Subject: Geared servo actuator for our handling arms

Hello,

We run our own tray-handling machines, and our own fitters repair them. Each arm needs a geared servo actuator: motor, reduction, holding brake and position encoder in one closed unit. We need 1,200 a year.

An arm carries the equivalent of 7 kg at 0.2 m. Please give us 13.8 N m continuously at 50 rpm, and 50 N m for starts and stops. The shaft also takes 1,500 N across it, 27 mm in front of the mounting face, and 1,000 N along it. If power fails, the brake must hold twice the arm's load. Free play at the shaft should stay under 1 minute of arc, and position steps at 0.02 degrees or finer.

The frame has an 80 H7 bore and four M8 bolts on a 120 mm circle, for a flange 110 mm square with 9 mm holes. We tighten the bolts from behind, so keep a straight path 20 mm wide behind each. Our hubs fit a shaft 20 h6 x 40 with a 6 x 6 x 32 key and an M6 end thread, against a shoulder 7 mm in front of the mounting face. Behind that face there is 270 mm. Cables leave on one side, with their entries within 80 mm of the axis. One fitter lifts the unit overhead: 6 kg at most.

The cabinet amplifiers stay. They give two-wire DC at 75 V, 2.2 A continuous and 7 A peak, 24 V at 0.5 A for the brake, and 12 V for an encoder with A, B and index as RS-422 pairs.

The halls are dusty and get splashed: IP44. Whatever wears in normal running must be changed from outside, on the machine, with hand tools.

We are aiming at EUR 900 each. You cut gears and turn in house, with one assembly bench, and you told us that tooling must pay for itself within three years.

Regards,
Maintenance engineering

---

**What the arm asks of the shaft**

Seven kilograms at 0.2 m is 7 x 9.81 x 0.2 = 13.7 N m, which matches the continuous rating. At 50 rpm that is 72 W out. The amplifier gives 75 x 2.2 = 165 W, so more than half may be lost, but no more current is to be had. The brake has to hold 28 N m at the shaft.

The bolt paths limit the body. The bolts lie 60 mm from the axis and each needs 10 mm of free radius, so nothing near them may pass a radius of 50 mm. I make the largest barrel 95 mm across, which leaves a 25 mm path, narrowing to 20 at the flange's fillet.

**A reduction without play**

A 50:1 reduction lets a small motor run at 2,500 rpm. Two planetary stages would fit the barrel. But at a pitch radius of 40 mm, 1 minute of arc is only 0.012 mm, and the output stage's flanks would have to share that. Matching ground gears so closely works against the price.

A strain wave gear does it in one stage. A thin cup with 100 teeth is sprung oval inside a ring with 102, so one cam turn moves the cup back by two teeth: 50:1. The teeth bear lightly on both flanks. We cut gears ourselves, so making the set rather than buying it serves the price.

The cup is 42CrMo4, 51 mm long, with a 61 mm bore and a 0.4 mm wall. The cam pushes it out by 0.635 mm at the balls. Under the teeth the rim is about 0.6 mm thick, and bending there is 3 x 0.635 / 30.8² x 0.305 x 210,000 = 129 MPa, before the notch effect of the tooth roots. Twice the thickness would double it. Whether the roots bear that twice per cam turn isn't shown; their fatigue has to be calculated. At 50 N m the cup's 0.4 mm floor, where it leaves the boss, carries 50,000 / (2π x 21² x 0.4) = 45 MPa in shear. The cup opens as a cone, so the hob feeds in 0.02 mm deeper per millimetre toward the mouth.

An Oldham coupling lets the cam centre itself. Its lugs have 0.06 mm of play at a radius of 16 mm. Two joints, divided by 50, give 0.5 minute at the output.

**Carrying the arm on the shaft**

Two 7006 angular contact bearings stand back to back with 16 mm spacers between them. Their load centres lie about 54 mm apart, the front one some 31 mm behind the arm's load. The rear reaction is 1,500 x 31 / 54 = 860 N and the front one 2,360 N. Spacers ground to one length let the locknut set the preload without adjustment on the bench.

At the 20 mm shaft's shoulder, bending is 1,500 x 20 / 785 = 38 MPa, and 50 N m add 32 MPa in shear, together 67 MPa. Even three times that at the sharp corner is under half the yield of quenched and tempered 42CrMo4. A pull of 1,000 N reaches the bearing retainer's four M4 screws at 250 N each. A push goes into a circlip behind the bearings, whose groove carries 1,000 / (π x 56.5 x 1.5) = 4 MPa.

**A motor for the amplifier you have**

The amplifier has two DC wires. A brushless motor would need its own switching stage for 7 A inside a warm, closed housing, which costs more and gives the fitters one more thing to fail. I choose a four-pole brushed motor with samarium-cobalt magnets.

The armature has 39 coils of 16 turns, so 1,248 conductors, wave wound in two paths. With an estimated 0.62 mWb per pole, the torque constant is 1,248 x 0.00062 x 2 / 2π = 0.25 N m/A. At 2.2 A that is 0.55 N m, or 27.5 N m through the gear; with half lost to friction, 13.8 N m remains. At 2,500 rpm the motor generates 262 x 0.25 = 65 V, and about 2.7 ohms take another 6 V. With the flux estimated, and brushes and a hot winding taking more, 75 V isn't shown to be enough: measure a first motor before the turns are fixed.

The armature runs in a 6901 bearing in front and a 608 behind. Four brushes sit under slotted caps on the outside, so a fitter changes them with a screwdriver.

**Where the brake goes**

On the output shaft a brake would need 28 N m. Even at a friction radius of 35 mm, with two faces and a coefficient of 0.3, that takes 1,300 N of spring force. On the motor shaft three springs of 25 N do. Mean radii of 20 and 19 mm give 75 x 0.3 x 0.039 = 0.88 N m, or 44 N m at the output.

Behind the motor the brake would be easier to reach, but its dust would lie beside the encoder. I put it between gear and motor, with a lip seal toward the gear. It is a unit that is built and gauged on the bench; three ground spacers set its 0.2 mm gap. The price of this place is that brake repairs mean parting the actuator.

**Counting turns at the fast end**

On the output shaft, 0.02 degrees would need 4,500 lines with fourfold counting. On the motor shaft, 100 lines give 100 x 4 x 50 = 20,000 counts per output turn, or 0.018 degrees. A slotted steel disc does that cheaply. It doesn't see the gear's wind-up under load.

**Castings where metal would be wasted**

The gear housing cut from a 110 mm square billet would start at 3.7 kg and end near 1.3 kg. Three years is only 3,600 units, too few for a pressure die, and the neck's walls are 17.5 mm thick. A gravity die in A356 suits both. The brush bracket and encoder cover go the same way, with draft on their outsides and their sealing pads milled.

The brake housing is round and short, so it is turned from 6061 bar, with the gear's pilot and the motor's bearing seat in one chucking. Only small parts get moulds: magnet cage, end insulators, encoder case and brush gear. Armature sheets are stamped with pegs that lock 48 of them into one pack, which saves time on the single bench.

Bearings, seals, magnets, commutator, brushes, brake coil, glands and all screws but the one that locks the shaft are bought.

**Three cables on one side**

Brake, motor and encoder each have a nylon gland in a row on top. The highest ends 68 mm from the axis. The encoder cable has a service loop inside the cover, so the cover lifts off before the plug is pulled. The motor cable's earth goes to its own screw in the bracket. No cable crosses the turning joint.

**Building it, and opening it again**

The output shaft goes into the gear housing with its bearings, then the cup, dowels and ring. Motor and brake are built as a second half, with the wave generator on its nose. With the brake released and the motor turned slowly, the two halves slide together on the dowels, and six M4 screws close them. Brushes, encoder and cover follow.

For repair, those six screws free motor and brake while the gear housing stays on the frame. The encoder cover comes off first, because this half must slide back 29 mm before it clears the ring, and your 270 mm leave only 27 behind the cover. The arm must be propped first, because the brake leaves with the motor. A prop can be forgotten, and then the arm would fall, so one of the six screws is also a lock for the output shaft. We turn it from 42CrMo4 with a head 7 mm thick and 32 mm long, which lies partly in a groove of the brake housing, bright among five black screws. The fitter takes it out first, pulls a rubber plug from the gear housing and pushes the head through into the shaft's rear flange.

The arm's 13.7 N m press on that head with 13,700 / 17.5 = 783 N, 10 mm inside the housing's bore. That bends it with 783 x 10 / 32.8 = 239 MPa, which quenched and tempered 42CrMo4 carries; a plain M4 thread would see ten times as much. The flange has six holes, so the arm goes to the nearest, at most 30 degrees away, before it is propped. If the motor is dead, it is turned at its tail by hand, with 24 V on the brake and the arm's weight held. If the brake's coil is dead, the shaft may not reach a hole, and then only the prop holds the arm. That stays open: the brake needs a hand release, which isn't in the model yet. The lock helps only a fitter who uses it, so the prop still comes before any screw is loosened.

**Check against the brief**

- Continuous 13.8 N m at 50 rpm: to be tested. The working reaches it with nothing in hand, and up to 93 W becomes heat. The winding's temperature must be worked out first.
- Peak 50 N m: missed if half is lost here too, as 87 / 2 = 44 N m. 7 A gives 87 N m before losses, so 57% must get through. Friction has to be measured before release and, if less gets through, brought down by a lighter tooth preload, which may cost free play.
- 1,500 N across and 1,000 N along: met by working. The bearings' life and the shaft's tilt at the teeth are to be tested.
- Brake at twice the load: met by working, 44 against 28 N m; friction is to be tested. It doesn't hold the full 50 N m peak.
- Free play under 1 minute: 0.5 from the coupling; the whole train is to be tested. Missed with the brake closed: its disc's 0.1 mm of play on the square adds 0.1 / 5 / 50 rad = 1.4 minutes, so the square must fit closer.
- Steps of 0.02 degrees: met, 0.018.
- Frame, bolts and hub: sizes met, with a path of at least 20 mm behind each bolt. The spot faces are flat over 14 mm, which suits a socket head but not a washer. Without one, a fully tightened M8 8.8 presses with 17,000 / 56 = 300 MPa, above A356's yield, so the flats must be widened.
- Length 270 mm: met, 243 mm to the cover's screw heads.
- Cable entries within 80 mm, on one side: met, 68 mm.
- Mass 6 kg: met on an estimate of 5.0 kg.
- Amplifier: met for encoder and brake; the brake coil takes 10 / 24 = 0.42 A. The motor's voltage is open.
- IP44: to be tested. The yoke's two joints rely on 4.5 mm spigots without O-rings, and the cover's gasket has only 1 mm of land beside the tie screws' counterbores. The lock's hole relies on its rubber plug.
- Wear parts from outside: met for the brushes, and for the output seal if your frame lets it be reached with the hub off; missed for the bearings, the gear's teeth and coupling, the commutator and the lip seal between gear and brake, which are inside. So is the brake disc, which wears in emergency stops. I need your answer before release: would you accept changing the motor half as one spare on the machine, and the whole actuator when its output bearings or gear teeth wear?
- 1,200 a year, with tooling paid back in three: not costed. Gravity dies and small moulds serve it; tool prices and hours on the one bench are still to be worked out.
- EUR 900: not costed. The brushed motor, our own gear, the gravity castings and the motor-side encoder serve it; the parts list must be priced.

design.py (build123d, millimetres) builds the pieces and their assembly, and ends with product, the parts list, where each made piece names the folder of its shop programs. Its other words: bodies: what moves as one, the first standing still; joins: how the copies of a body hold; joints: a tree, each at 0 in the pose drawn; stops: copies that meet at the end of a range; couples: gears, screws, belts and cables; springs: their two ends; cables: drawn only; order: each copy with the way it comes from, and how far; show: about six seconds of the product at work; stands: false if it is held, hung or bolted down; mounted: what a wall, door or bench holds; bends: pressed aside as the other moves; part_of: the larger machine; in_place: wound, tied or threaded where it sits; yearly: how many are made in a year; spec: the ratings, loads, sizes and flows of such a product; drives: what moves each axis; tools: tool points with their payload. Part 1 of 3:

FILE: design.py
"""RH-25 DC servo actuator: strain wave gear 50:1, spring-applied brake, four-pole brushed motor, optical encoder.

Stations (names ending in _X) run rearward from the mounting face. A round piece is built about its own z, which
points rearward; its x points to the far side and its y upward, so that 90 degrees is the top.
"""

import math

from build123d import *


FIT, PILOT_FIT, SLIDE = 0.02, 0.05, 0.06  # off the shaft: at a close fit, a large pilot and a sliding fit
PRESS, KEY_PRESS, RING_PRESS = 0.04, 0.02, 0.01  # interference: at a press fit, a key P9 and a bearing's journal m5 (k5 takes half)
TOP = 90
CLEAR = {2.5: 2.9, 3: 3.4, 4: 4.5, 5: 5.5}
PITCH = {2.5: 0.45, 3: 0.5, 4: 0.7, 5: 0.8, 6: 1}
SCREW_HEAD = {3: (5.5, 3, 2.5), 4: (7, 4, 3), 5: (8.5, 5, 4)}  # ISO 4762: across, high, key
PAN_HEAD = {2.5: (5, 2.1), 3: (5.6, 2.4)}  # ISO 7045: across, high
SUNK = 2.24  # ISO 10642: head across, in diameters
HEAD_BORE = {3: 6, 4: 7.5}  # counterbore for a socket head

# Outside
FLANGE, FLANGE_T, FLANGE_R = 110, 12, 12
FLANGE_PCD, FLANGE_HOLE, SPOT_D, SPOT_DEEP, SPOT_R = 120, 9, 14, 0.6, 3  # a spot face runs out in a radius, and leaves no square edge
EDGE_BREAK = 0.4  # on the castings' cut edges that a hand meets
AXIS_Z = FLANGE / 2
PILOT_D, PILOT_H = 80, 5  # pilot 80 h7 for the machine's frame
NECK_D, NECK_R, NECK_X, BARREL_X = 90, 5, 43, 46
BARREL_D, RIM_X, BRAKE_X, MOTOR_X = 95, 109, 114, 144
MOTOR_D, YOKE_X, BRACKET_X, BACK_X = 80, 156.5, 177.5, 212
STACK_PCD, STACK_ANGLES, STACK_SCREW = 88, range(0, 360, 60), 45
NAMEPLATE_X, NAMEPLATE_L, NAMEPLATE_ARC, NAMEPLATE_T = 76, 29, 66, 0.3

# Output shaft and its bearings
# Two angular contact bearings stand back to back on spacers ground to one length, so the locknut gives them their 800 N of preload.
# Their load centres lie 54 apart, and 1,500 N across the shaft end moves the cup's axis by 0.03 at the teeth.
B7006, B6901, B608 = (30, 55, 13, 38.5), (12, 24, 6, 15.8), (8, 22, 7, 12.5)  # bore, outside, width, inner ring
NUT_THREAD, SEAT_D, BEARING_W = B7006[:3]
JOURNAL_D = NUT_THREAD + RING_PRESS
SHAFT_D, SHAFT_L, SHAFT_X = 20, 40, -47  # shaft end 20 h6 x 40 with a key to DIN 6885
SHAFT_THREAD, SHAFT_CENTRE = 6, 9.6  # centre hole DIN 332-2 M6, whose screw draws the user's hub against the shoulder
OUTPUT_KEY, OUTPUT_KEY_X, OUTPUT_KEYWAY = (6, 32), -27, 3.5
OUTPUT_SEAL = (25, 35, 6)
FRONT_BEARING_X, SPACER_L = 10, 16
REAR_BEARING_X = FRONT_BEARING_X + BEARING_W + SPACER_L
SHOULDER_X, COLLAR_D, RACE_D = REAR_BEARING_X + BEARING_W, 36, 49
STOP_GROOVE, STOP_T, STOP_W = 58, 2, 2.15  # circlip DIN 472 55 x 2: the seat runs through, and is bored together with the gear's pilot
STOP_X = SHOULDER_X + STOP_T - STOP_W  # the clamped bearings press the circlip against the groove's rear flank
NUT_D, NUT_T, NUT_PITCH = 45, 7, 1.5  # locknut KM6
NUT_X = FRONT_BEARING_X - NUT_T
THREAD_X, RELIEF_X, RELIEF_W, RELIEF_D = NUT_X - 0.5, 8, 3, 27.7
RETAINER_D, RETAINER_PCD, RETAINER_ANGLES, RETAINER_SCREW = 75, 64, range(45, 360, 90), 12
RETAINER_T, RETAINER_GAP, RETAINER_GROOVE_X = 4.7, 1, 4  # its flange stands clear of the housing, so that its spigot clamps even the narrowest matched bearings
RETAINER_BACK_X = RETAINER_T - PILOT_H
RETAINER_FLOOR_X = RETAINER_BACK_X + RETAINER_GAP
CAVITY_D, CAVITY_X = 70, 62.5

# Lock: the long head of one housing screw goes through the gear housing into the output shaft's flange, while the motor and its brake are off
LOCK_D, LOCK_L, LOCK_SHANK, LOCK_SCREW_ANGLE, LOCK_SLOT = 7, 32, 30, 180, 8
LOCK_SEAT_X = MOTOR_X - STACK_SCREW + LOCK_SHANK  # its tip reaches as deep as the other screws'
LOCK_X, LOCK_ANGLE, LOCK_HOLES, LOCK_DEEP = 58, 150, range(30, 360, 60), 5  # the shaft's holes lie between the flexspline's screws
PLUG_D, PLUG_H, PLUG_L, PLUG_SUNK = 12, 1.5, 12, 1
HOUSING_SCREW_ANGLES = [a for a in STACK_ANGLES if a != LOCK_SCREW_ANGLE]

# Strain wave gear, size 25
MODULE, PRESSURE_ANGLE, SHIFT, CUP_TEETH, RING_TEETH = 0.6, 20, 3.1, 100, 102
RATIO = CUP_TEETH // (RING_TEETH - CUP_TEETH)  # one turn of the cam takes the cup back by two teeth
MESH_D = 63.5  # the working pitch circle, which a stock hob reaches by its shift
WAVE = MESH_D / RATIO / 2  # how far the cam pushes the teeth out, over its balls
TOOTH_TAPER = 0.02  # the cup opens as a cone, so the hob feeds in by so much a millimetre toward the mouth: the flanks then lie parallel in the ring
CUP_X, CUP_BORE, CUP_WALL, CUP_CORNER, CUP_LEAD, TOOTH_W = 63, 61, 0.4, 2, 0.25, 12
CUP_L = BRAKE_X - CUP_X
CUP_TIP_D, RING_TIP_D, RING_ROOT_D = 64.2, 64.3, 66  # the cup, while it is round, passes through the ring at any angle
RING_GAP = (1.06, 0.21)  # a tooth space is so wide at tip and root: the cup's teeth bear on both flanks under a light preload, without backlash
BOSS_D, BOSS_T, BOSS_BORE, BOSS_PCD, BOSS_ANGLES, BOSS_SCREW = 40, 3, 20, 30, range(0, 360, 60), 12
CLAMP_T = 3
RING_X, RING_PILOT, RING_SPIGOT = BRAKE_X - TOOTH_W, 74, 2
DOWEL_D, DOWEL_L, DOWEL_ANGLES, DOWEL_HOLE = 3, 24, (30, 210), 7  # they guide the motor before the wave bearing meets the cup
DOWEL_X = RIM_X - DOWEL_HOLE + 1
DOWEL_SOCKET = DOWEL_X + DOWEL_L + 1 - BRAKE_X
ORING_CORD, ORING_SEAT, ORING_ROOM = 1.5, 1.15, 2  # squeezed by 23%, in a groove that it fills to 77%
ORING_SEAT_D, PLATE_ORING, RETAINER_ORING, CAP_ORING = RING_PILOT + 2 * ORING_ROOM, 71, 52, 13
CAM_D, CAM_PRESS, WAVE_W, WAVE_BALL, WAVE_BALLS, WAVE_RACE, WAVE_LEAD = 45, 0.02, 9, 5.5, 23, 0.3, 0.6
WAVE_X = BRAKE_X - 1 - WAVE_W
CUP_HEEL, CUP_BALLS = BOSS_T + CUP_CORNER, WAVE_X + WAVE_W / 2 - CUP_X  # along the cup: where its wall begins, and where the balls run
CAM_RIM_D, CAM_RIM_T, CAM_FLOAT = 48, 2.5, 0.2
CAM_X = WAVE_X - CAM_RIM_T
OLDHAM_D, OLDHAM_T, SLEEVE_D, LUG_W, LUG_H, LUG_SLOT, LUG_CORNER = 32, 4, 18, 6, 1.8, 2, 2.2
SLIDER_X = CAM_X - OLDHAM_T
HUB_X, HUB_END_X = SLIDER_X - OLDHAM_T, 115.5
CLIP_X, CLIP_T, CLIP_GROOVE = WAVE_X + WAVE_W + 0.05, 1.2, 17  # circlip DIN 471 18 x 1.2
END_WASHER_D, END_WASHER_T, END_SCREW = 16, 2, 12
INPUT_SEAL = (16, 24, 4)
SEAL_PLATE_X, SEAL_PLATE_T = BRAKE_X + RING_SPIGOT + 0.1, 3.6  # the O-ring in its rim holds it until the circular spline shuts it in
PLATE_GROOVE_D, PLATE_GROOVE_Z = RING_PILOT - 2 * ORING_SEAT, (SEAL_PLATE_T - ORING_ROOM) / 2

# Brake, a unit that is built and gauged on the bench
# Hot and at 21.6 V the coil pulls 147 N over a gap of 0.3 and 91 N at the wear limit of 0.4, against 74 N of the springs.
WALL_X = 140
BRAKE_D, BRAKE_BORE, BRAKE_PCD, BODY_T, AIR_GAP = 68, 22, 59, 11.5, 0.2
BODY_X = WALL_X - BODY_T
SLIDING_T, DISC_T, FIXED_T, FIXED_BORE = 2.7, 3, 2.5, 30
SLIDING_X = BODY_X - AIR_GAP - SLIDING_T
DISC_X = SLIDING_X - DISC_T
FIXED_X = DISC_X - FIXED_T
DISC_D, SQUARE, SQUARE_R, SQUARE_L, SQUARE_LEAD = 50, 17, 3.5, 6, 1.5
COIL_D, COIL_BORE, COIL_DEEP, LEAD_SLOT = 50, 33, 8.5, 6
LEAD_NOTCH = 4  # the leads lie in a notch through the body's back while the brake slides into its housing
POST_D, POST_ANGLES, POST_SCREW = 6, range(30, 360, 120), 16
MOUNT_ANGLES, MOUNT_SCREW, MOUNT_SUNK = range(110, 360, 120), 12, 5  # these screws go in through both plates
SPRING_ANGLES, SPRING_POCKET, SPRING_DEEP = range(70, 360, 120), 6.5, 9
BRAKE_SPRING = dict(wire=0.9, outer=6, active_coils=5.5, free_length=11.9, fitted_length=SPRING_DEEP + AIR_GAP)  # 25 N each: 0.9 N m, 45 N m at the output

# Motor, inside
NOSE_X, NOSE_D, MOTOR_KEY, MOTOR_KEYWAY = HUB_X + 0.5, 10, (3, 14), 1.8
MOTOR_KEY_X, HUB_KEYWAY = (105, 128), NOSE_D / 2 + 1.4
MOTOR_BEARING_X, BEARING_FLOAT = WALL_X - 1, 0.15  # its outer ring is bonded against a shoulder; it centres the brake, which backs it up without clamping it
MOTOR_SHOULDER_X, MOTOR_SHOULDER_D, MOTOR_COLLAR_D = MOTOR_BEARING_X + B6901[2], 21, 15
SPIGOT_D, SPIGOT_L, YOKE_BORE = 76, 4.5, 66
SPIGOT_X = YOKE_X - SPIGOT_L
PIN_D, PIN_L, PIN_PCD, PIN_ANGLE = 2, 10, 70, 235  # a pin in each end of the yoke clocks the field to the brushes
TIE_PCD, TIE_ANGLES, TIE_SCREW, TIE_X = 60.5, (0, 180), 65, 207
POLE_ANGLES = range(45, 360, 90)
CORE_X, CORE_D, CORE_BORE, LAMINATION_T, LAMINATIONS = YOKE_X, 54, 12, 0.5, 48
CORE_L = LAMINATIONS * LAMINATION_T
MAGNET_BORE, MAGNET_ARC, MAGNET_L = 56.5, 66, 25  # over this gap the teeth stay under 1.8 T, and the yoke under 1.7
MAGNET_X = CORE_X + (CORE_L - MAGNET_L) / 2
CAGE_T, CAGE_L, CAGE_RIB = 1.5, 18, 4.4  # the magnets' cage: its wall, and its ribs' length and depth
CAGE_X = SPIGOT_X - CAGE_T
CAGE_FLAT = SPIGOT_D / 2 - 1  # the gate's stub stands on a flat of the rim, clear of the housing's bore
PEG_D, PEG_PRESS, PEG_H, PEG_PCD, PEG_ANGLES = 2.5, 0.02, 0.25, 21, range(0, 360, 120)  # half-sheared pegs lock the sheets into a pack
SLOTS, CORE_TOOTH, SLOT_ROOT, SLOT_TOP, SLOT_NECK, SLOT_MOUTH = 13, 6.2, 1, 25.2, 25.8, 2
SLOT_LEAN = 180 / SLOTS
SLOT_APEX = CORE_TOOTH / 2 / math.sin(math.radians(SLOT_LEAN))  # the radius at which the flanks of a slot would meet
LINER_T, WEDGE_T, WEDGE_W, WEDGE_R, INSULATOR_T = 0.25, 0.5, 5.2, 1, 1.2  # 96 wires of 0.4 fill 69% of a lined slot, counted as squares
LINER_X, LINER_L, LINER_TOP = CORE_X - INSULATOR_T, CORE_L + 2 * INSULATOR_T, SLOT_TOP - 0.1
END_TURN_D, END_TURN_BORE, END_TURN_L, END_TURN_ROOM = 49, 17.4, 7, 2  # the end turns are 30% copper, and run so far clear of all metal
RECESS_X, FRONT_PLATE_X = LINER_X - END_TURN_L - END_TURN_ROOM, CAGE_X - 0.2
COMMUTATOR_X, COMMUTATOR_D, COMMUTATOR_L, COMMUTATOR_BORE, BARS = 187.5, 24, 14.5, 10, 39
WAVE_WASHER = 21.8, 15.8, 1
TAIL_BEARING_X = BACK_X - WAVE_WASHER[2] - B608[2]
TAIL_D, TAIL_X, TAIL_FLAT, TAIL_FLAT_L = 6, 227, 2.5, 7

# Brush bracket and brush gear
BRACKET_L, BRACKET_D = BACK_X - BRACKET_X, 82
BRACKET_PAD, PAD_STOCK = (31, MOTOR_D / 2, 1.5), 1.3  # wide, high above the axis, radius of its edges and blends; the pads are milled flat, so that the glands seal
BRACKET_CAST_PAD = BRACKET_PAD[0], BRACKET_PAD[1] + PAD_STOCK, BRACKET_PAD[2]
BRACKET_DRAFT = (BRACKET_D - MOTOR_D) / 2
BRACKET_FLOOR, RIB_W, RIB_R, RIB_Z, RIB_CORNER, CAST_R = 27, 20, 27.8, 4, 2, 1.5  # the inside
BRACKET_RECESS = SPIGOT_L + 0.5
TIE_BOSS_D, TIE_BOSS_Z, TAIL_HUB_D, TAIL_HUB_Z, TAIL_BOSS_H, TAIL_BORE = 11, 23.5, 28, 25.4, 2, 16
TAIL_FACE_D, TAIL_FACE_Z = 32, TAIL_BEARING_X - BRACKET_X  # the hub is faced flush with its bearing, clear of the live commutator
EARTH_R, EARTH_SCREW, EARTH_LUG = 19.5, 6, (6, 0.8, 9)  # the lug's eye, thickness and reach
EARTH_X = BRACKET_X + BRACKET_FLOOR - EARTH_LUG[1]
BRUSH_X, BRUSH = 196, (7, 4, 17)
CAP_D, CAP_R, CAP_H, CAP_SLOT, CAP_TURN = 16, 43, 7.5, (9, 1.2, 1.2), 120
CAP_THREAD, CAP_PITCH, CAP_TAP, GUIDE_NOSE = 12, 0.75, 3.85, (10.5, 1.8)
GUIDE_D, GUIDE_R, GUIDE_TOP = 10, 13.5, 40
TERMINAL_D, TERMINAL_R, TERMINAL_W, TERMINAL_T, TERMINAL_BARREL = 9.5, 20.5, 3, 0.4, (3.6, 5)  # a clip in a groove of each guide takes the leads
TERMINAL_SIDES = (1, -1, 1, -1)
HOLDER_D, HOLDER_R, HOLDER_SEAT, CONTACT_T = 14, 26, 32.5, 0.5
HOLDER_KEY, HOLDER_KEY_R = 3, 6.6  # a round key lays the brush's way along the shaft and takes the cap's torque
HOLDER_TOP = CAP_R - CAP_H - ORING_SEAT  # an O-ring between holder and cap shuts the live brass in
CAP_BORE, CAP_ROOM, HOLDER_L = CAP_D + 0.4, GUIDE_TOP + CONTACT_T - CAP_R + CAP_H, HOLDER_TOP - HOLDER_R
BRUSH_TOP = COMMUTATOR_D / 2 + BRUSH[2]
BRUSH_SPRING = dict(wire=0.3, outer=3.8, active_coils=20, free_length=30, fitted_length=GUIDE_TOP - BRUSH_TOP)  # 1.6 N, and 0.9 N on a brush worn to half

# Encoder cover and glands
GASKET_T, GASKET_D, GASKET_SQUEEZE = 1, 71, 0.15
COVER_X = BACK_X + GASKET_T - GASKET_SQUEEZE
COVER_L, COVER_D, COVER_DRAFT, COVER_WALL, COVER_EDGE = 30, 70, 1, 3.5, 1
END_X = COVER_X + COVER_L
COVER_PAD = (30, 38.5, 3)
COVER_CAST_PAD = COVER_PAD[0], COVER_PAD[1] + PAD_STOCK + COVER_DRAFT, COVER_PAD[2]
COVER_PCD, COVER_ANGLES, COVER_SCREW, RECESS_D, RECESS_DEEP, COVER_RIB = 56, (135, 315), 35, 9, 2, 8
GLAND_PITCH, GLAND_THREAD_L, GLAND_H = 1.5, 8, 22
SMALL_GLAND, LARGE_GLAND = (12, 15, 6), (16, 19, 7.5)  # thread, across flats, bore
BRAKE_GLAND, MOTOR_GLAND, ENCODER_GLAND = (130, 46), (196.5, BRACKET_PAD[1]), (232.5, COVER_PAD[1])  # station, seat above the axis
GLAND_SPOT, GLAND_COLLAR = 18, (22.5, 1.2)

# Encoder
CASE_D, CASE_BORE, CASE_H, CASE_FLOOR, LEDGE_D, LEDGE_Z, CASE_DRAFT = 46, 41, 9, 2.5, 43.5, 6.5, 0.15
EAR_PCD, EAR_D, EAR_ANGLES, EAR_SCREW = 53, 7, (45, 225), 16
WIRE_NOTCH, NOTCH_LEAN = (2.5, 8), 5  # the mould's halves shut on each other along the notch's leaning sides
KEY_ANGLES, KEY_W, KEY_R, LOW_KEY_R, KEY_PROUD = (15, 125, 305), 2, 20.6, 19.3, 1.2  # three unevenly spaced keys centre and clock the mask and both boards
BOARD_NOTCH, EMITTER_NOTCH = (KEY_R - 0.4, KEY_W + 0.15), (LOW_KEY_R - 0.5, KEY_W + 0.15)
FOIL_T, CODE_D, LINES, TRACK, INDEX_TRACK, LINE_W = 0.3, 40, 100, (16.6, 19), (13, 15), 0.55
MASK_X, MASK_D, MASK_NOTCH = BACK_X + LEDGE_Z, LEDGE_D - 0.2, (KEY_R - 0.1, KEY_W + 0.06)
CODE_GAP = 0.5  # with the hub against its shoulder on the shaft
CODE_X = MASK_X - CODE_GAP - FOIL_T
CODE_HUB_D, CODE_FLANGE_D, CODE_FLANGE_T, SET_SCREW_X, CENTRE_HOLE = 12, 18, 2, 224, 14
CODE_HUB_X, LINE_STEP = CODE_X - CODE_FLANGE_T, 360 / LINES
# A and B are read in push-pull, each by two windows half a line out of step. B's pair lies between A's, a quarter of a line on, so that a disc off centre keeps their phase.
CHANNELS = {name: 270 + lines * LINE_STEP for name, lines in (("A", -4.25), ("B", -1.5), ("NB", 1), ("NA", 4.25), ("Z", 0))}
BOARD_X, BOARD_T, EMITTER_D, EMITTER_BORE, EMITTER_T = BACK_X + CASE_H, 1.6, 40.6, 20, 1
SOCKET, SOCKET_R, WIRE_PAD, EMITTER_PAD = (13.25, 4.25, 7.3), 13.5, (1.5, 19.8), (1.6, 16)


def from_station(x, points):
    """A half section that is given in stations, for a piece that begins at x."""
    return [(d, z - x, *edge) for d, z, *edge in points]


def plain(d, length, front=0.3, rear=0.3):
    return [(d, 0, front), (d, length, rear)]


def groove(d, bottom, z, width):
    return [(d, z), (bottom, z), (bottom, z + width), (d, z + width)]


# Half sections of the turned pieces, front to rear: (diameter, z), or (diameter, z, edge) with a chamfer, or a radius if negative.
HOUSING_NOSE = [(PILOT_D - FIT, -PILOT_H, 0.5), (PILOT_D - FIT, 0)]
HOUSING_OUT = [(NECK_D + 3 * NECK_R, 0), (NECK_D + 3 * NECK_R, FLANGE_T), (NECK_D, FLANGE_T, -NECK_R), (NECK_D, NECK_X, -NECK_R), (BARREL_D, BARREL_X, -3), (BARREL_D, RIM_X, 0.3)]
HOUSING_IN = [(RETAINER_D + 0.4, -PILOT_H, 0.3), (RETAINER_D + 0.4, RETAINER_FLOOR_X), (SEAT_D, RETAINER_FLOOR_X, 0.6), *groove(SEAT_D, STOP_GROOVE, STOP_X, STOP_W), (SEAT_D, CAVITY_X, 0.6),
              (CAVITY_D, CAVITY_X, -3), (CAVITY_D, RING_X - 0.3), (RING_PILOT, RING_X - 0.3), (RING_PILOT, RIM_X - ORING_SEAT, 0.3), (ORING_SEAT_D, RIM_X - ORING_SEAT), (ORING_SEAT_D, RIM_X)]
OUTPUT_OUT = from_station(SHAFT_X, [
    (SHAFT_D, SHAFT_X, 1), (SHAFT_D, SHAFT_X + SHAFT_L), (OUTPUT_SEAL[0], SHAFT_X + SHAFT_L, 0.5), (OUTPUT_SEAL[0], THREAD_X), (NUT_THREAD, THREAD_X, 1),
    (NUT_THREAD, RELIEF_X), (RELIEF_D, RELIEF_X), (RELIEF_D, RELIEF_X + RELIEF_W), (JOURNAL_D, RELIEF_X + RELIEF_W), (JOURNAL_D, SHOULDER_X),
    (COLLAR_D, SHOULDER_X), (COLLAR_D, SHOULDER_X + 1), (BOSS_D, SHOULDER_X + 1, 0.5), (BOSS_D, CUP_X, 0.3), (BOSS_BORE - FIT, CUP_X), (BOSS_BORE - FIT, CUP_X + BOSS_T + 2.5, 0.5)])
INNER_SPACER = plain(COLLAR_D, SPACER_L), plain(NUT_THREAD + 0.1, SPACER_L)
OUTER_SPACER = plain(SEAT_D - 0.1, SPACER_L), plain(RACE_D, SPACER_L)
RETAINER_GROOVE_D = SEAT_D - 2 * ORING_SEAT
RETAINER = (from_station(-PILOT_H, [(RETAINER_D, -PILOT_H, 0.3), (RETAINER_D, RETAINER_BACK_X, 0.3), (SEAT_D - PILOT_FIT, RETAINER_BACK_X),
                                    *groove(SEAT_D - PILOT_FIT, RETAINER_GROOVE_D, RETAINER_GROOVE_X, ORING_ROOM), (SEAT_D - PILOT_FIT, FRONT_BEARING_X, 0.5)]),
            [(OUTPUT_SEAL[1], 0, 0.5), (OUTPUT_SEAL[1], OUTPUT_SEAL[2]), (NUT_THREAD + 2, OUTPUT_SEAL[2]), (NUT_THREAD + 2, OUTPUT_SEAL[2] + 1.5), (RACE_D, OUTPUT_SEAL[2] + 1.5), (RACE_D, PILOT_H + FRONT_BEARING_X, 0.3)])
CUP_D = CUP_BORE + 2 * CUP_WALL
CUP_OUT = [(BOSS_D, 0, 0.3), (BOSS_D, BOSS_T - CUP_WALL, -1), (CUP_D, BOSS_T - CUP_WALL, -CUP_CORNER), (CUP_D, CUP_L - TOOTH_W), (CUP_TIP_D, CUP_L - TOOTH_W), (CUP_TIP_D, CUP_L)]
CUP_IN = [(BOSS_BORE, 0, 0.3), (BOSS_BORE, BOSS_T), (CUP_BORE, BOSS_T, CUP_WALL - CUP_CORNER), (CUP_BORE, CUP_L, CUP_LEAD)]
CLAMP = plain(BOSS_D, CLAMP_T, front=-1), plain(BOSS_BORE + 0.1, CLAMP_T)
RING = (from_station(RING_X, [(RING_PILOT - FIT, RING_X, 0.5), (RING_PILOT - FIT, RIM_X), (BARREL_D, RIM_X, 0.3), (BARREL_D, BRAKE_X, 0.3), (RING_PILOT - FIT, BRAKE_X), (RING_PILOT - FIT, BRAKE_X + RING_SPIGOT, 0.3)]),
        [(RING_TIP_D, 0, 0.5), (RING_TIP_D, TOOTH_W), (RING_ROOT_D + 2, TOOTH_W), (RING_ROOT_D + 2, TOOTH_W + RING_SPIGOT, 0.3)])
CAM = plain(CAM_RIM_D, CAM_RIM_T + WAVE_W, rear=0), plain(SLEEVE_D + 2 * CAM_FLOAT, CAM_RIM_T + WAVE_W)
SLIDER = plain(OLDHAM_D, OLDHAM_T + 2 * LUG_H), plain(SLEEVE_D + 5.5, OLDHAM_T + 2 * LUG_H)
COUPLING_HUB = (from_station(HUB_X, [(OLDHAM_D, HUB_X, 0.3), (OLDHAM_D, SLIDER_X - 0.05), (SLEEVE_D, SLIDER_X - 0.05),
                                     *groove(SLEEVE_D, CLIP_GROOVE, CLIP_X, CLIP_T + 0.1), (SLEEVE_D, HUB_END_X, 0.3)]), plain(NOSE_D, HUB_END_X - HUB_X))
END_WASHER = plain(END_WASHER_D, END_WASHER_T), plain(CLEAR[4], END_WASHER_T, 0, 0)
SEAL_PLATE = ([(RING_PILOT - PILOT_FIT, 0, 0.2), *groove(RING_PILOT - PILOT_FIT, PLATE_GROOVE_D, PLATE_GROOVE_Z, ORING_ROOM),
               (RING_PILOT - PILOT_FIT, SEAL_PLATE_T, 0.3), (FIXED_BORE - 2, SEAL_PLATE_T), (FIXED_BORE - 2, INPUT_SEAL[2] + 1, 0.3)],
              [(INPUT_SEAL[1], 0, 0.4), (INPUT_SEAL[1], INPUT_SEAL[2]), (20, INPUT_SEAL[2]), (20, INPUT_SEAL[2] + 1)])
BRAKE_HOUSING = (from_station(BRAKE_X, [(BARREL_D, BRAKE_X, 0.3), (BARREL_D, MOTOR_X, 0.5), (MOTOR_D, MOTOR_X, -0.5), (MOTOR_D, YOKE_X, 0.3)]),
                 from_station(BRAKE_X, [(ORING_SEAT_D, BRAKE_X), (ORING_SEAT_D, BRAKE_X + ORING_SEAT), (RING_PILOT, BRAKE_X + ORING_SEAT, 0.3), (RING_PILOT, SEAL_PLATE_X + SEAL_PLATE_T),
                                        (CAVITY_D, SEAL_PLATE_X + SEAL_PLATE_T, 0.5), (CAVITY_D, WALL_X), (B6901[1] + FIT, WALL_X, 0.3), (B6901[1] + FIT, MOTOR_SHOULDER_X),
                                        (MOTOR_SHOULDER_D, MOTOR_SHOULDER_X), (MOTOR_SHOULDER_D, RECESS_X), (END_TURN_D - 3, RECESS_X), (CORE_D, FRONT_PLATE_X), (SPIGOT_D, FRONT_PLATE_X), (SPIGOT_D, YOKE_X, 0.4)]))
BRAKE_BODY = plain(BRAKE_D, BODY_T), from_station(BODY_X, [(BRAKE_BORE, BODY_X, 0.3), (BRAKE_BORE, MOTOR_BEARING_X - BEARING_FLOAT), (B6901[1] + 0.1, MOTOR_BEARING_X - BEARING_FLOAT), (B6901[1] + 0.1, WALL_X, 0.3)])
POST = plain(POST_D - 0.1, BODY_X - DISC_X, 0.2, 0.2), plain(CLEAR[3], BODY_X - DISC_X, 0, 0)
SQUARE_X = DISC_X - SQUARE_LEAD - 0.2
BRAKE_HUB = (from_station(HUB_END_X, [(INPUT_SEAL[0], HUB_END_X, 0.5), (INPUT_SEAL[0], SQUARE_X), (BRAKE_BORE - 0.5, SQUARE_X + SQUARE_LEAD), (BRAKE_BORE - 0.5, SQUARE_X + SQUARE_L),
                                      (INPUT_SEAL[0], SQUARE_X + SQUARE_L), (INPUT_SEAL[0], MOTOR_BEARING_X, 0.3)]), plain(NOSE_D, MOTOR_BEARING_X - HUB_END_X))
YOKE_L = BRACKET_X - YOKE_X + 2 * SPIGOT_L
YOKE = ([(SPIGOT_D - PILOT_FIT, 0, 0.4), (SPIGOT_D - PILOT_FIT, SPIGOT_L), (MOTOR_D, SPIGOT_L, 0.3), (MOTOR_D, YOKE_L - SPIGOT_L, 0.3), (SPIGOT_D - PILOT_FIT, YOKE_L - SPIGOT_L), (SPIGOT_D - PILOT_FIT, YOKE_L, 0.4)],
        plain(YOKE_BORE, YOKE_L, 0.5, 0.5))
MOTOR_SHAFT_OUT = from_station(NOSE_X, [
    (NOSE_D - FIT, NOSE_X, 0.5), (NOSE_D - FIT, MOTOR_BEARING_X + 0.3), (B6901[0] + RING_PRESS, MOTOR_BEARING_X + 0.3, 0.4), (B6901[0] + RING_PRESS, MOTOR_SHOULDER_X),
    (MOTOR_COLLAR_D, MOTOR_SHOULDER_X, 0.3), (MOTOR_COLLAR_D, CORE_X, 0.3), (CORE_BORE + PRESS, CORE_X), (CORE_BORE + PRESS, COMMUTATOR_X, 0.4), (COMMUTATOR_BORE + PRESS, COMMUTATOR_X), (COMMUTATOR_BORE + PRESS, TAIL_BEARING_X, 0.3),
    (B608[0] + RING_PRESS / 2, TAIL_BEARING_X), (B608[0] + RING_PRESS / 2, CODE_HUB_X, 0.2), (TAIL_D - FIT, CODE_HUB_X), (TAIL_D - FIT, TAIL_X, 0.4)])
BRACKET_IN = [(SPIGOT_D, 0, 0.4), (SPIGOT_D, BRACKET_RECESS), (TAIL_FACE_D, BRACKET_RECESS), (TAIL_FACE_D, TAIL_FACE_Z), (B608[1], TAIL_FACE_Z, 0.3),
              (B608[1], BRACKET_L), (TAIL_BORE, BRACKET_L), (TAIL_BORE, BRACKET_L + TAIL_BOSS_H)]
BRACKET_BOSS = [(TAIL_HUB_D - SLIDE, BRACKET_L), (TAIL_HUB_D - SLIDE, BRACKET_L + TAIL_BOSS_H, 0.4)]
GUIDE_L = GUIDE_TOP - GUIDE_R
GUIDE_THREAD, GUIDE_GROOVE = (GUIDE_L - GUIDE_NOSE[1], HOLDER_TOP - GUIDE_R), (TERMINAL_R - GUIDE_R - 0.1, TERMINAL_W + 0.2)
GUIDE_OUT = [(GUIDE_D, 0, 0.3), *groove(GUIDE_D, TERMINAL_D, *GUIDE_GROOVE), (GUIDE_D, GUIDE_THREAD[1]), (CAP_THREAD, GUIDE_THREAD[1]), (CAP_THREAD, GUIDE_THREAD[0], 0.5),
             (GUIDE_NOSE[0], GUIDE_THREAD[0]), (GUIDE_NOSE[0], GUIDE_L, 0.3)]
CAP_CORE = [(CAP_THREAD - CAP_PITCH + 0.1, 0), (CAP_THREAD - CAP_PITCH, CAP_ROOM)]
CAP_IN = [(CAP_THREAD, 0), (CAP_THREAD, CAP_TAP), (CAP_CORE[1][0], CAP_TAP), CAP_CORE[1]]
CASE_IN = [(TAIL_HUB_D + 0.15, 0), (TAIL_HUB_D + 0.25, CASE_FLOOR), (CASE_BORE, CASE_FLOOR), (CASE_BORE + 0.2, LEDGE_Z), (LEDGE_D, LEDGE_Z), (LEDGE_D + 0.1, CASE_H)]
CODE_HUB_L = TAIL_X - CODE_HUB_X
CODE_HUB = [(CODE_FLANGE_D, 0, 0.3), (CODE_FLANGE_D, CODE_FLANGE_T), (CODE_HUB_D - SLIDE, CODE_FLANGE_T), (CODE_HUB_D - SLIDE, CODE_HUB_L, 0.4)], plain(TAIL_D, CODE_HUB_L)

# Blind holes: drilled so deep, tapped so deep
STACK_TAP, RETAINER_TAP, BOSS_TAP, NOSE_TAP, COVER_TAP, EAR_TAP, SHAFT_TAP = (13.5, 11.5), (10.5, 8.5), (8.7, 7.3), (14, 11.5), (7.8, 7), (6.8, 6.1), (21, 16)

UP = (Align.CENTER, Align.CENTER, Align.MIN)
DOWN = (Align.CENTER, Align.CENTER, Align.MAX)


def polar(r, angle):
    return r * math.cos(math.radians(angle)), r * math.sin(math.radians(angle))


def bolt_circle(pcd, angles):
    return [polar(pcd / 2, a) for a in angles]


def half_section(outside, inside=None):
    """The sketch of a turned piece, with its chamfers and radii."""
    points = [*outside, *reversed(inside or [(0, outside[0][1]), (0, outside[-1][1])])]
    with BuildSketch(Plane.XZ) as sketch:
        Polygon(*[(d / 2, z) for d, z, *_ in points], align=None)
        for d, z, *edge in points:
            if edge and edge[0]:
                corner = sketch.vertices().sort_by_distance((d / 2, z))[0]
                chamfer(corner, edge[0]) if edge[0] > 0 else fillet(corner, -edge[0])
    return sketch.sketch


def bore_section(inside):
    """The sketch of a bore that is cut from the front, with the lead-in at its mouth."""
    d, z, *_ = inside[0]
    return half_section([(d + 3, z - 1), (d + 3, z), *inside])


def turned(outside, inside=None):
    with BuildPart() as part:
        revolve(half_section(outside, inside), Axis.Z)
    return part.part


def tapped(size, depths):
    """The room of a blind tapped hole that goes down from z = 0."""
    drilled, thread = depths
    core = size - PITCH[size]
    return turned([(0, -drilled - 0.18 * core), (core, -drilled), (core, -thread), (size, -thread), (size, 0)], [(0, 0)])


def face_at(z, way=1):
    return Location((0, 0, z), (0, 0, 0) if way > 0 else (0, 180, 0))


def spots(pcd, angles, z, way=1):
    """Places on a bolt circle, on a face that looks rearward (1) or forward (-1)."""
    return [Pos(*p) * face_at(z, way) for p in bolt_circle(pcd, angles)]


def outward(z, angle, r):
    """A place at radius r whose z points away from the axis."""
    return Rot(0, 0, angle) * Pos(r, 0, z) * Rot(0, 90, 0)


def gland_seat(flat, thread, depth):
    """The room of a gland's thread and of the flat round it, with the seat at z = 0."""
    return turned([(thread, -depth), (thread, 0), (flat, 0), (flat, 5)])


def hub_keyway(length):
    """Keyway to DIN 6885 in a bore of 10, toward +x."""
    with BuildPart() as slot:
        Box(HUB_KEYWAY, MOTOR_KEY[0], length, align=(Align.MIN, Align.CENTER, Align.MIN))
    return slot.part


def make_gear_housing():
    with BuildPart() as housing:
        with BuildSketch():
            RectangleRounded(FLANGE, FLANGE, FLANGE_R)
        extrude(amount=FLANGE_T)
        chamfer(housing.edges().filter_by(Plane.XY), EDGE_BREAK)
        revolve(half_section(HOUSING_NOSE), Axis.Z)
        revolve(half_section(HOUSING_OUT), Axis.Z)
        revolve(bore_section(HOUSING_IN), Axis.Z, mode=Mode.SUBTRACT)
        with Locations(*spots(FLANGE_PCD, POLE_ANGLES, FLANGE_T)):
            add(turned([(SPOT_D + 2 * SPOT_R, -SPOT_DEEP, -SPOT_R), (SPOT_D + 2 * SPOT_R, SPOT_R)]), mode=Mode.SUBTRACT)
        with Locations(*spots(FLANGE_PCD, POLE_ANGLES, 0, -1)):
            CounterSinkHole(FLANGE_HOLE / 2, FLANGE_HOLE / 2 + EDGE_BREAK, FLANGE_T, 90)
        with Locations(*spots(STACK_PCD, STACK_ANGLES, RIM_X)):
            add(tapped(4, STACK_TAP), mode=Mode.SUBTRACT)
        with Locations(*spots(STACK_PCD, DOWEL_ANGLES, RIM_X)):
            Hole(DOWEL_D / 2, DOWEL_HOLE)
        with Locations(*spots(RETAINER_PCD, RETAINER_ANGLES, RETAINER_FLOOR_X, -1)):
            add(tapped(4, RETAINER_TAP), mode=Mode.SUBTRACT)
        with Locations(outward(LOCK_X, LOCK_ANGLE, BARREL_D / 2)):
            CounterBoreHole(LOCK_D / 2, PLUG_D / 2 + 0.5, PLUG_SUNK, (BARREL_D - SEAT_D) / 2 + 1)
    return housing.part


def make_nameplate():
    with BuildPart() as plate:
        section = half_section([(BARREL_D + 2 * NAMEPLATE_T, z) for z in (0, NAMEPLATE_L)], [(BARREL_D, z) for z in (0, NAMEPLATE_L)])
        revolve(section, Axis.Z, NAMEPLATE_ARC)
    return plate.part


def make_output_shaft():
    with BuildPart() as shaft:
        revolve(half_section(OUTPUT_OUT), Axis.Z)
        with BuildSketch(Plane(outward(OUTPUT_KEY_X - SHAFT_X, TOP, SHAFT_D / 2))):
            SlotOverall(OUTPUT_KEY[1], OUTPUT_KEY[0] - KEY_PRESS)
        extrude(amount=-OUTPUT_KEYWAY, mode=Mode.SUBTRACT)
        with Locations(*spots(BOSS_PCD, BOSS_ANGLES, CUP_X - SHAFT_X)):
            add(tapped(5, BOSS_TAP), mode=Mode.SUBTRACT)
        with Locations(*[outward(LOCK_X - SHAFT_X, a, BOSS_D / 2 + 1) for a in LOCK_HOLES]):
            Hole(LOCK_D / 2 + 0.2, LOCK_DEEP + 1)
        with Locations(face_at(0, -1)):
            add(tapped(SHAFT_THREAD, SHAFT_TAP), mode=Mode.SUBTRACT)
            CounterSinkHole(1, SHAFT_CENTRE / 2, SHAFT_CENTRE, 60)
    return shaft.part


def make_inner_spacer():
    return turned(*INNER_SPACER)


def make_outer_spacer():
    return turned(*OUTER_SPACER)


def make_bearing_retainer():
    with BuildPart() as retainer:
        revolve(half_section(*RETAINER), Axis.Z)
        with Locations(*spots(RETAINER_PCD, RETAINER_ANGLES, 0, -1)):
            CounterSinkHole(CLEAR[4] / 2, SUNK * 4 / 2, PILOT_H, 90)
    return retainer.part


def oval(d, wave=WAVE, z=0):
    """A ring of diameter d as the cam bends it: long upright, short across."""
    with BuildSketch(Plane.XY.offset(z)) as sketch:
        Ellipse(d / 2 - wave, d / 2 + wave) if wave else Circle(d / 2)
    return sketch.sketch


def wave_at(z, wave=WAVE):
    """How far the cup stands out at z: it opens as a cone from its heel."""
    return wave * (z - CUP_HEEL) / (CUP_BALLS - CUP_HEEL)


def shift_at(z):
    """The hob's shift at z along the cup."""
    return SHIFT - TOOTH_TAPER * (z - CUP_BALLS) / MODULE


def cup_teeth(z, wave=WAVE):
    """The outline of the flexspline's involute teeth at z, bent by the wave."""
    alpha, shift, out = math.radians(PRESSURE_ANGLE), shift_at(z), wave_at(z, wave)
    base, root = MODULE * CUP_TEETH / 2 * math.cos(alpha), MODULE * (CUP_TEETH / 2 - 1.25 + shift)
    rim, points = (CUP_BORE / 2 + root) / 2, []
    for tooth in range(CUP_TEETH):
        for side, r in ((-1, root), (-1, CUP_TIP_D / 2), (1, CUP_TIP_D / 2), (1, root)):
            roll = math.acos(base / r)
            half = (math.pi / 2 + 2 * shift * math.tan(alpha)) / CUP_TEETH + math.tan(alpha) - alpha - math.tan(roll) + roll
            a = 2 * math.pi * tooth / CUP_TEETH + side * half
            lean = out / rim * math.sin(2 * a) * (1.5 * (r - rim) / r - 0.5)
            points.append(polar(r + out * math.cos(2 * a), TOP + math.degrees(a + lean)))
    return points


def ring_teeth():
    """The outline of the circular spline's teeth: the envelope of the flexspline's."""
    tip, root = ((d / 2, math.degrees(gap / d)) for d, gap in zip((RING_TIP_D, RING_ROOT_D), RING_GAP))
    return [polar(r, TOP + 360 * k / RING_TEETH + side * half) for k in range(RING_TEETH) for side, (r, half) in ((-1, tip), (-1, root), (1, root), (1, tip))]


def make_flexspline(wave=WAVE):
    """A thin cup that is cut round (wave=0), and whose mouth is sprung oval when the wave generator goes in."""
    band = CUP_L - TOOTH_W
    with BuildPart() as cup:
        revolve(half_section([*CUP_OUT[:3], (CUP_D, CUP_HEEL)], [*CUP_IN[:-1], (CUP_BORE, CUP_HEEL)]), Axis.Z)
        with BuildPart():
            loft([oval(CUP_D, wave_at(z, wave), z) for z in (CUP_HEEL, band)])
            for z in (band, CUP_L):
                with BuildSketch(Plane.XY.offset(z)):
                    Polygon(*cup_teeth(z, wave), align=None)
            loft(ruled=True)
            bore = (CUP_BORE, CUP_HEEL), (CUP_BORE, CUP_L - CUP_LEAD), (CUP_BORE + 2 * CUP_LEAD, CUP_L)
            for length in zip(bore, bore[1:]):
                loft([oval(d, wave_at(z, wave), z) for d, z in length], mode=Mode.SUBTRACT)
        with Locations(*spots(BOSS_PCD, BOSS_ANGLES, BOSS_T)):
            Hole(CLEAR[5] / 2)
    return cup.part


def make_clamp_plate():
    with BuildPart() as plate:
        revolve(half_section(*CLAMP), Axis.Z)
        with Locations(*spots(BOSS_PCD, BOSS_ANGLES, CLAMP_T)):
            Hole(CLEAR[5] / 2)
    return plate.part


def make_circular_spline():
    with BuildPart() as ring:
        revolve(half_section(*RING), Axis.Z)
        with BuildSketch():
            Polygon(*ring_teeth(), align=None)
        extrude(amount=TOOTH_W, mode=Mode.SUBTRACT)
        with Locations(*spots(STACK_PCD, STACK_ANGLES, TOOTH_W)):
            Hole(CLEAR[4] / 2)
        with Locations(*spots(STACK_PCD, DOWEL_ANGLES, TOOTH_W)):
            Hole(DOWEL_D / 2)
    return ring.part


def make_wave_cam():
    with BuildPart() as cam:
        revolve(half_section(*CAM), Axis.Z)
        with BuildSketch(Plane.XY.offset(CAM_RIM_T)):
            Circle(CAM_RIM_D)
            add(oval(CAM_D + CAM_PRESS), mode=Mode.SUBTRACT)
        extrude(amount=WAVE_W, mode=Mode.SUBTRACT)
        with BuildSketch():
            Rectangle(LUG_W, 2 * CAM_RIM_D)
        extrude(amount=LUG_SLOT, mode=Mode.SUBTRACT)
    return cam.part


def make_coupling_slider():
    """The Oldham coupling's middle ring: lugs across in front, upright behind."""
    with BuildPart() as slider:
        revolve(half_section(*SLIDER), Axis.Z)
        for z, turn in ((0, 0), (LUG_H + OLDHAM_T, TOP)):
            with BuildSketch(Plane.XY.offset(z)):
                Circle(OLDHAM_D)
                Rectangle(2 * OLDHAM_D, LUG_W - SLIDE, turn, mode=Mode.SUBTRACT)
            extrude(amount=LUG_H, mode=Mode.SUBTRACT)
    return slider.part


def make_coupling_hub():
    with BuildPart() as hub:
        revolve(half_section(*COUPLING_HUB), Axis.Z)
        with BuildSketch(Plane.XY.offset(OLDHAM_T - LUG_SLOT)):
            with GridLocations(0, SLEEVE_D + 0.4 + OLDHAM_D / 2, 1, 2):
                RectangleRounded(LUG_W, OLDHAM_D / 2, LUG_CORNER)
        extrude(amount=LUG_SLOT, mode=Mode.SUBTRACT)
        add(hub_keyway(HUB_END_X - HUB_X), mode=Mode.SUBTRACT)
    return hub.part


def make_end_washer():
    return turned(*END_WASHER)


def make_seal_plate():
    return turned(*SEAL_PLATE)


def make_brake_housing():
    """The brake's housing and the motor's front shield in one."""
    with BuildPart() as housing:
        revolve(half_section(*BRAKE_HOUSING), Axis.Z)
        with Locations(*spots(STACK_PCD, STACK_ANGLES, 0)):
            Hole(CLEAR[4] / 2)
        with Locations(*spots(BRAKE_PCD, MOUNT_ANGLES, 0)):
            Hole(3 / 2)
        with Locations(*spots(TIE_PCD, TIE_ANGLES, 0)):
            Hole(4 / 2)
        with Locations(*spots(STACK_PCD, DOWEL_ANGLES, 0, -1)):
            Hole(DOWEL_D / 2, DOWEL_SOCKET)
        with Locations(*spots(PIN_PCD, [PIN_ANGLE], FRONT_PLATE_X - BRAKE_X)):
            Hole(PIN_D / 2 + 0.05, PIN_L / 2)
        with Locations(outward(BRAKE_GLAND[0] - BRAKE_X, TOP, BRAKE_GLAND[1])):
            add(gland_seat(GLAND_SPOT, SMALL_GLAND[0], 14), mode=Mode.SUBTRACT)
        with BuildSketch(Plane.XY.offset(LOCK_SEAT_X - BRAKE_X)):
            with Locations(polar(STACK_PCD / 2 + 6.2, LOCK_SCREW_ANGLE)):
                SlotOverall(20, LOCK_SLOT, rotation=LOCK_SCREW_ANGLE)
        extrude(amount=MOTOR_X - LOCK_SEAT_X + 1, mode=Mode.SUBTRACT)
    return housing.part


def make_locking_screw():
    """A housing screw whose long head locks the output shaft; it takes the same key as the others."""
    with BuildPart() as screw:
        revolve(half_section([(4, -LOCK_SHANK, 0.5), (4, 0), (LOCK_D - SLIDE, 0), (LOCK_D - SLIDE, LOCK_L, 0.5)]), Axis.Z)
        with Locations((0, 0, LOCK_L)):
            add(hex_socket(SCREW_HEAD[4][2], 2.2), mode=Mode.SUBTRACT)
    return screw.part


def make_brake_body():
    with BuildPart() as body:
        revolve(half_section(*BRAKE_BODY), Axis.Z)
        with BuildSketch():
            Circle(COIL_D / 2)
            Circle(COIL_BORE / 2, mode=Mode.SUBTRACT)
            with Locations(polar((COIL_D + BRAKE_D) / 4, TOP)):
                Rectangle(LEAD_SLOT, 14)
        extrude(amount=COIL_DEEP, mode=Mode.SUBTRACT)
        with BuildSketch():
            with Locations(polar(BRAKE_D / 2, TOP)):
                SlotOverall(2 * LEAD_NOTCH, LEAD_SLOT, rotation=TOP)
        extrude(amount=BODY_T, mode=Mode.SUBTRACT)
        with Locations(*spots(BRAKE_PCD, MOUNT_ANGLES, 0, -1)):
            CounterBoreHole(CLEAR[3] / 2, HEAD_BORE[3] / 2, MOUNT_SUNK)
        with Locations(*spots(BRAKE_PCD, SPRING_ANGLES, 0, -1)):
            Hole(SPRING_POCKET / 2, SPRING_DEEP)
        with Locations(*spots(BRAKE_PCD, POST_ANGLES, 0, -1)):
            Hole(3 / 2)
    return body.part


def make_sliding_plate():
    with BuildPart() as plate:
        with BuildSketch():
            Circle(BRAKE_D / 2)
            Circle(BRAKE_BORE / 2, mode=Mode.SUBTRACT)
            with Locations(*bolt_circle(BRAKE_PCD, POST_ANGLES)):
                Circle(POST_D / 2, mode=Mode.SUBTRACT)
        extrude(amount=SLIDING_T)
        with Locations(*spots(BRAKE_PCD, MOUNT_ANGLES, 0)):
            Hole(HEAD_BORE[3] / 2)
    return plate.part


def make_fixed_plate():
    with BuildPart() as plate:
        with BuildSketch():
            Circle(BRAKE_D / 2)
            Circle(FIXED_BORE / 2, mode=Mode.SUBTRACT)
        extrude(amount=FIXED_T)
        with Locations(*spots(BRAKE_PCD, POST_ANGLES, 0, -1)):
            CounterSinkHole(CLEAR[3] / 2, SUNK * 3 / 2, counter_sink_angle=90)
        with Locations(*spots(BRAKE_PCD, MOUNT_ANGLES, 0)):
            Hole(HEAD_BORE[3] / 2)
    return plate.part


def make_brake_spacer():
    return turned(*POST)


def make_friction_disc():
    with BuildPart() as disc:
        with BuildSketch():
            Circle(DISC_D / 2)
            RectangleRounded(SQUARE, SQUARE, SQUARE_R, mode=Mode.SUBTRACT)
        extrude(amount=DISC_T)
    return disc.part


def make_brake_hub():
    with BuildPart() as hub:
        revolve(half_section(*BRAKE_HUB), Axis.Z)
        with BuildSketch(Plane.XY.offset(SQUARE_X - HUB_END_X)):
            Circle(SQUARE)
            RectangleRounded(SQUARE - 0.1, SQUARE - 0.1, SQUARE_R, mode=Mode.SUBTRACT)
        extrude(amount=SQUARE_L, mode=Mode.SUBTRACT)
        add(hub_keyway(MOTOR_BEARING_X - HUB_END_X), mode=Mode.SUBTRACT)
    return hub.part


def tube(d, bore, length):
    with BuildPart() as part:
        with BuildSketch():
            Circle(d / 2)
            Circle(bore / 2, mode=Mode.SUBTRACT)
        extrude(amount=length)
    return part.part


def make_brake_spring():
    return tube(BRAKE_SPRING["outer"], BRAKE_SPRING["outer"] - 2 * BRAKE_SPRING["wire"], BRAKE_SPRING["fitted_length"])


def make_brush_spring():
    return tube(BRUSH_SPRING["outer"], BRUSH_SPRING["outer"] - 2 * BRUSH_SPRING["wire"], BRUSH_SPRING["fitted_length"])


def make_yoke():
    with BuildPart() as yoke:
        revolve(half_section(*YOKE), Axis.Z)
        with Locations(*spots(PIN_PCD, [PIN_ANGLE], 0, -1), *spots(PIN_PCD, [PIN_ANGLE], YOKE_L)):
            Hole(PIN_D / 2, PIN_L / 2)
    return yoke.part

def make_magnet_cage():
    """A flange on the yoke's pin, with a step for each magnet to stop on and a rib along each of its edges."""
    outside, step = YOKE_BORE - 0.2, MAGNET_X - CAGE_X
    ledge = half_section([(outside, 0), (outside - 0.1, step)], [(outside - 2 * CAGE_T - 0.6, 0), (outside - 2 * CAGE_T - 0.5, step)])
    with BuildPart() as cage:
        revolve(half_section([(SPIGOT_D - 0.4, 0), (SPIGOT_D - 0.5, CAGE_T)], [(outside - 0.6, 0), (outside - 0.5, CAGE_T)]), Axis.Z)
        split(bisect_by=Plane.YZ.offset(CAGE_FLAT), keep=Keep.BOTTOM)
        for pole in POLE_ANGLES:
            revolve(Rot(0, 0, pole - MAGNET_ARC / 2 - 1) * ledge, Axis.Z, MAGNET_ARC + 2)
        with BuildSketch():
            with Locations(*[Rot(0, 0, pole + side * MAGNET_ARC / 2) * Pos((outside - CAGE_RIB) / 2 - 0.1, side * (CAGE_T + 0.3) / 2) for pole in POLE_ANGLES for side in (1, -1)]):
                Rectangle(CAGE_RIB, CAGE_T + 0.3)
        extrude(amount=CAGE_L, taper=0.6)
        with Locations(*spots(PIN_PCD, [PIN_ANGLE], CAGE_T)):
            Hole(PIN_D / 2 + 0.05)
    return cage.part


def make_motor_shaft():
    with BuildPart() as shaft:
        revolve(half_section(MOTOR_SHAFT_OUT), Axis.Z)
        for x in MOTOR_KEY_X:
            with BuildSketch(Plane(outward(x - NOSE_X, TOP, NOSE_D / 2))):
                SlotOverall(MOTOR_KEY[1], MOTOR_KEY[0] - KEY_PRESS)
            extrude(amount=-MOTOR_KEYWAY, mode=Mode.SUBTRACT)
        with Locations((0, TAIL_FLAT, TAIL_X - NOSE_X)):
            Box(TAIL_D, TAIL_D, TAIL_FLAT_L, align=(Align.CENTER, Align.MIN, Align.MAX), mode=Mode.SUBTRACT)
        with Locations(face_at(0, -1)):
            add(tapped(4, NOSE_TAP), mode=Mode.SUBTRACT)
    return shaft.part


def slot_flank(r, lining=0):
    """Half the width of a slot at r, inside a lining of that thickness."""
    lean = math.radians(SLOT_LEAN)
    return (r - SLOT_APEX) * math.tan(lean) - lining / math.cos(lean)


def slot_corners():
    """The corners of a slot that lies along +x, from the apex of its flanks round."""
    side = [(SLOT_TOP, slot_flank(SLOT_TOP)), (SLOT_NECK, SLOT_MOUTH / 2), (CORE_D / 2 + 0.3, SLOT_MOUTH / 2)]
    return [(SLOT_APEX, 0), *((r, -half) for r, half in side), *reversed(side)]


def slot_section(corners, root=SLOT_ROOT):
    with BuildSketch() as sketch:
        Polygon(*corners, align=None)
        fillet(sketch.vertices().sort_by(Axis.X)[0], root)
    return sketch.sketch


def lined_slot(lining, top):
    """The room in a slot inside a lining, as far out as top."""
    apex, half = SLOT_APEX + lining / math.sin(math.radians(SLOT_LEAN)), slot_flank(top, lining)
    return slot_section([(apex, 0), (top, -half), (top, half)], SLOT_ROOT - lining)


def star(d, bore):
    """The armature's section."""
    with BuildSketch() as sketch:
        Circle(d / 2)
        Circle(bore / 2, mode=Mode.SUBTRACT)
        with PolarLocations(0, SLOTS):
            add(slot_section(slot_corners()), mode=Mode.SUBTRACT)
    return sketch.sketch


def make_lamination():
    with BuildPart() as lamination:
        extrude(star(CORE_D, CORE_BORE), LAMINATION_T)
        with Locations(*spots(PEG_PCD, PEG_ANGLES, 0)):
            Cylinder((PEG_D + PEG_PRESS) / 2, LAMINATION_T + PEG_H, align=UP)
            Cylinder(PEG_D / 2, PEG_H, align=UP, mode=Mode.SUBTRACT)
    return lamination.part


def make_end_insulator():
    """It covers an end of the core, and the shaft under the end turns."""
    bore, length = MOTOR_COLLAR_D + 0.1, COMMUTATOR_X - CORE_X - CORE_L
    with BuildPart() as insulator:
        extrude(star(CORE_D - 0.6, bore), INSULATOR_T)
        revolve(half_section([(END_TURN_BORE, INSULATOR_T), (END_TURN_BORE - 0.15, length)], [(bore, INSULATOR_T), (bore + 0.15, length)]), Axis.Z)
        with Locations(*spots(PEG_PCD, PEG_ANGLES, 0, -1)):
            Hole(PEG_D / 2 + 0.1, PEG_H + 0.05)
    return insulator.part


def make_slot_liner():
    with BuildPart() as liner:
        with BuildSketch():
            add(lined_slot(0, LINER_TOP))
            add(lined_slot(LINER_T, SLOT_TOP), mode=Mode.SUBTRACT)
        extrude(amount=LINER_L)
    return liner.part


def make_slot_wedge():
    with BuildPart() as wedge:
        with BuildSketch():
            RectangleRounded(WEDGE_W, LINER_L, WEDGE_R)
        extrude(amount=WEDGE_T)
    return wedge.part


def padded(d, pad, grow, z):
    """A round outline with a flat pad on top, larger all round by grow."""
    with BuildSketch(Plane.XY.offset(z)) as sketch:
        Circle(d / 2 + grow)
        Rectangle(pad[0] + 2 * grow, pad[1] + grow, align=(Align.CENTER, Align.MIN))
        fillet([v for v in sketch.vertices() if v.Y > d / 4], pad[2])
    return sketch.sketch


def ribbed(d, ribs, width, reach, z, corner=1.5, tip=4):
    """A round room into which ribs of that width reach as far as the radius reach."""
    with BuildSketch(Plane.XY.offset(z)) as sketch:
        Circle(d / 2)
        with Locations(*[Rot(0, 0, a) * Pos(reach + d / 2, 0) for a in ribs]):
            RectangleRounded(d, width, min(width / 2 - 0.1, tip), mode=Mode.SUBTRACT)
        fillet([v for v in sketch.vertices() if abs(math.hypot(v.X, v.Y) - d / 2) < 0.01 and len(sketch.edges().filter_by(GeomType.LINE).filter_by(lambda e: e.distance_to(v) < 0.01))], corner)
    return sketch.sketch


def floor_boss(d, z):
    """A drafted boss that stands on the bracket's floor and reaches forward to z."""
    foot = d + 0.4 + 2.2 * CAST_R
    return turned([(d, z), (d + 0.4, BRACKET_FLOOR, -CAST_R), (foot, BRACKET_FLOOR), (foot, BRACKET_FLOOR + 1)])


def make_bracket_casting():
    """The brush bracket as it leaves the die, with the machining stock on its pad."""
    with BuildPart() as bracket:
        loft([padded(MOTOR_D, BRACKET_CAST_PAD, 0, 0), padded(MOTOR_D, BRACKET_CAST_PAD, BRACKET_DRAFT, BRACKET_L)], ruled=True)
        Cone(CAVITY_D / 2 + 0.3, CAVITY_D / 2, RIB_Z, align=UP, mode=Mode.SUBTRACT)
        with BuildPart(mode=Mode.SUBTRACT) as core:
            loft([ribbed(CAVITY_D - 0.6, POLE_ANGLES, RIB_W, RIB_R, RIB_Z, RIB_CORNER, RIB_CORNER), ribbed(CAVITY_D - 2.2, POLE_ANGLES, RIB_W + 1.6, RIB_R - 0.8, BRACKET_FLOOR, RIB_CORNER, RIB_CORNER)], ruled=True)
            fillet(core.edges().group_by(Axis.Z)[-1], CAST_R)
        with Locations(*spots(TIE_PCD, TIE_ANGLES, 0)):
            add(floor_boss(TIE_BOSS_D, TIE_BOSS_Z))
        add(floor_boss(TAIL_HUB_D, TAIL_HUB_Z))
    return bracket.part
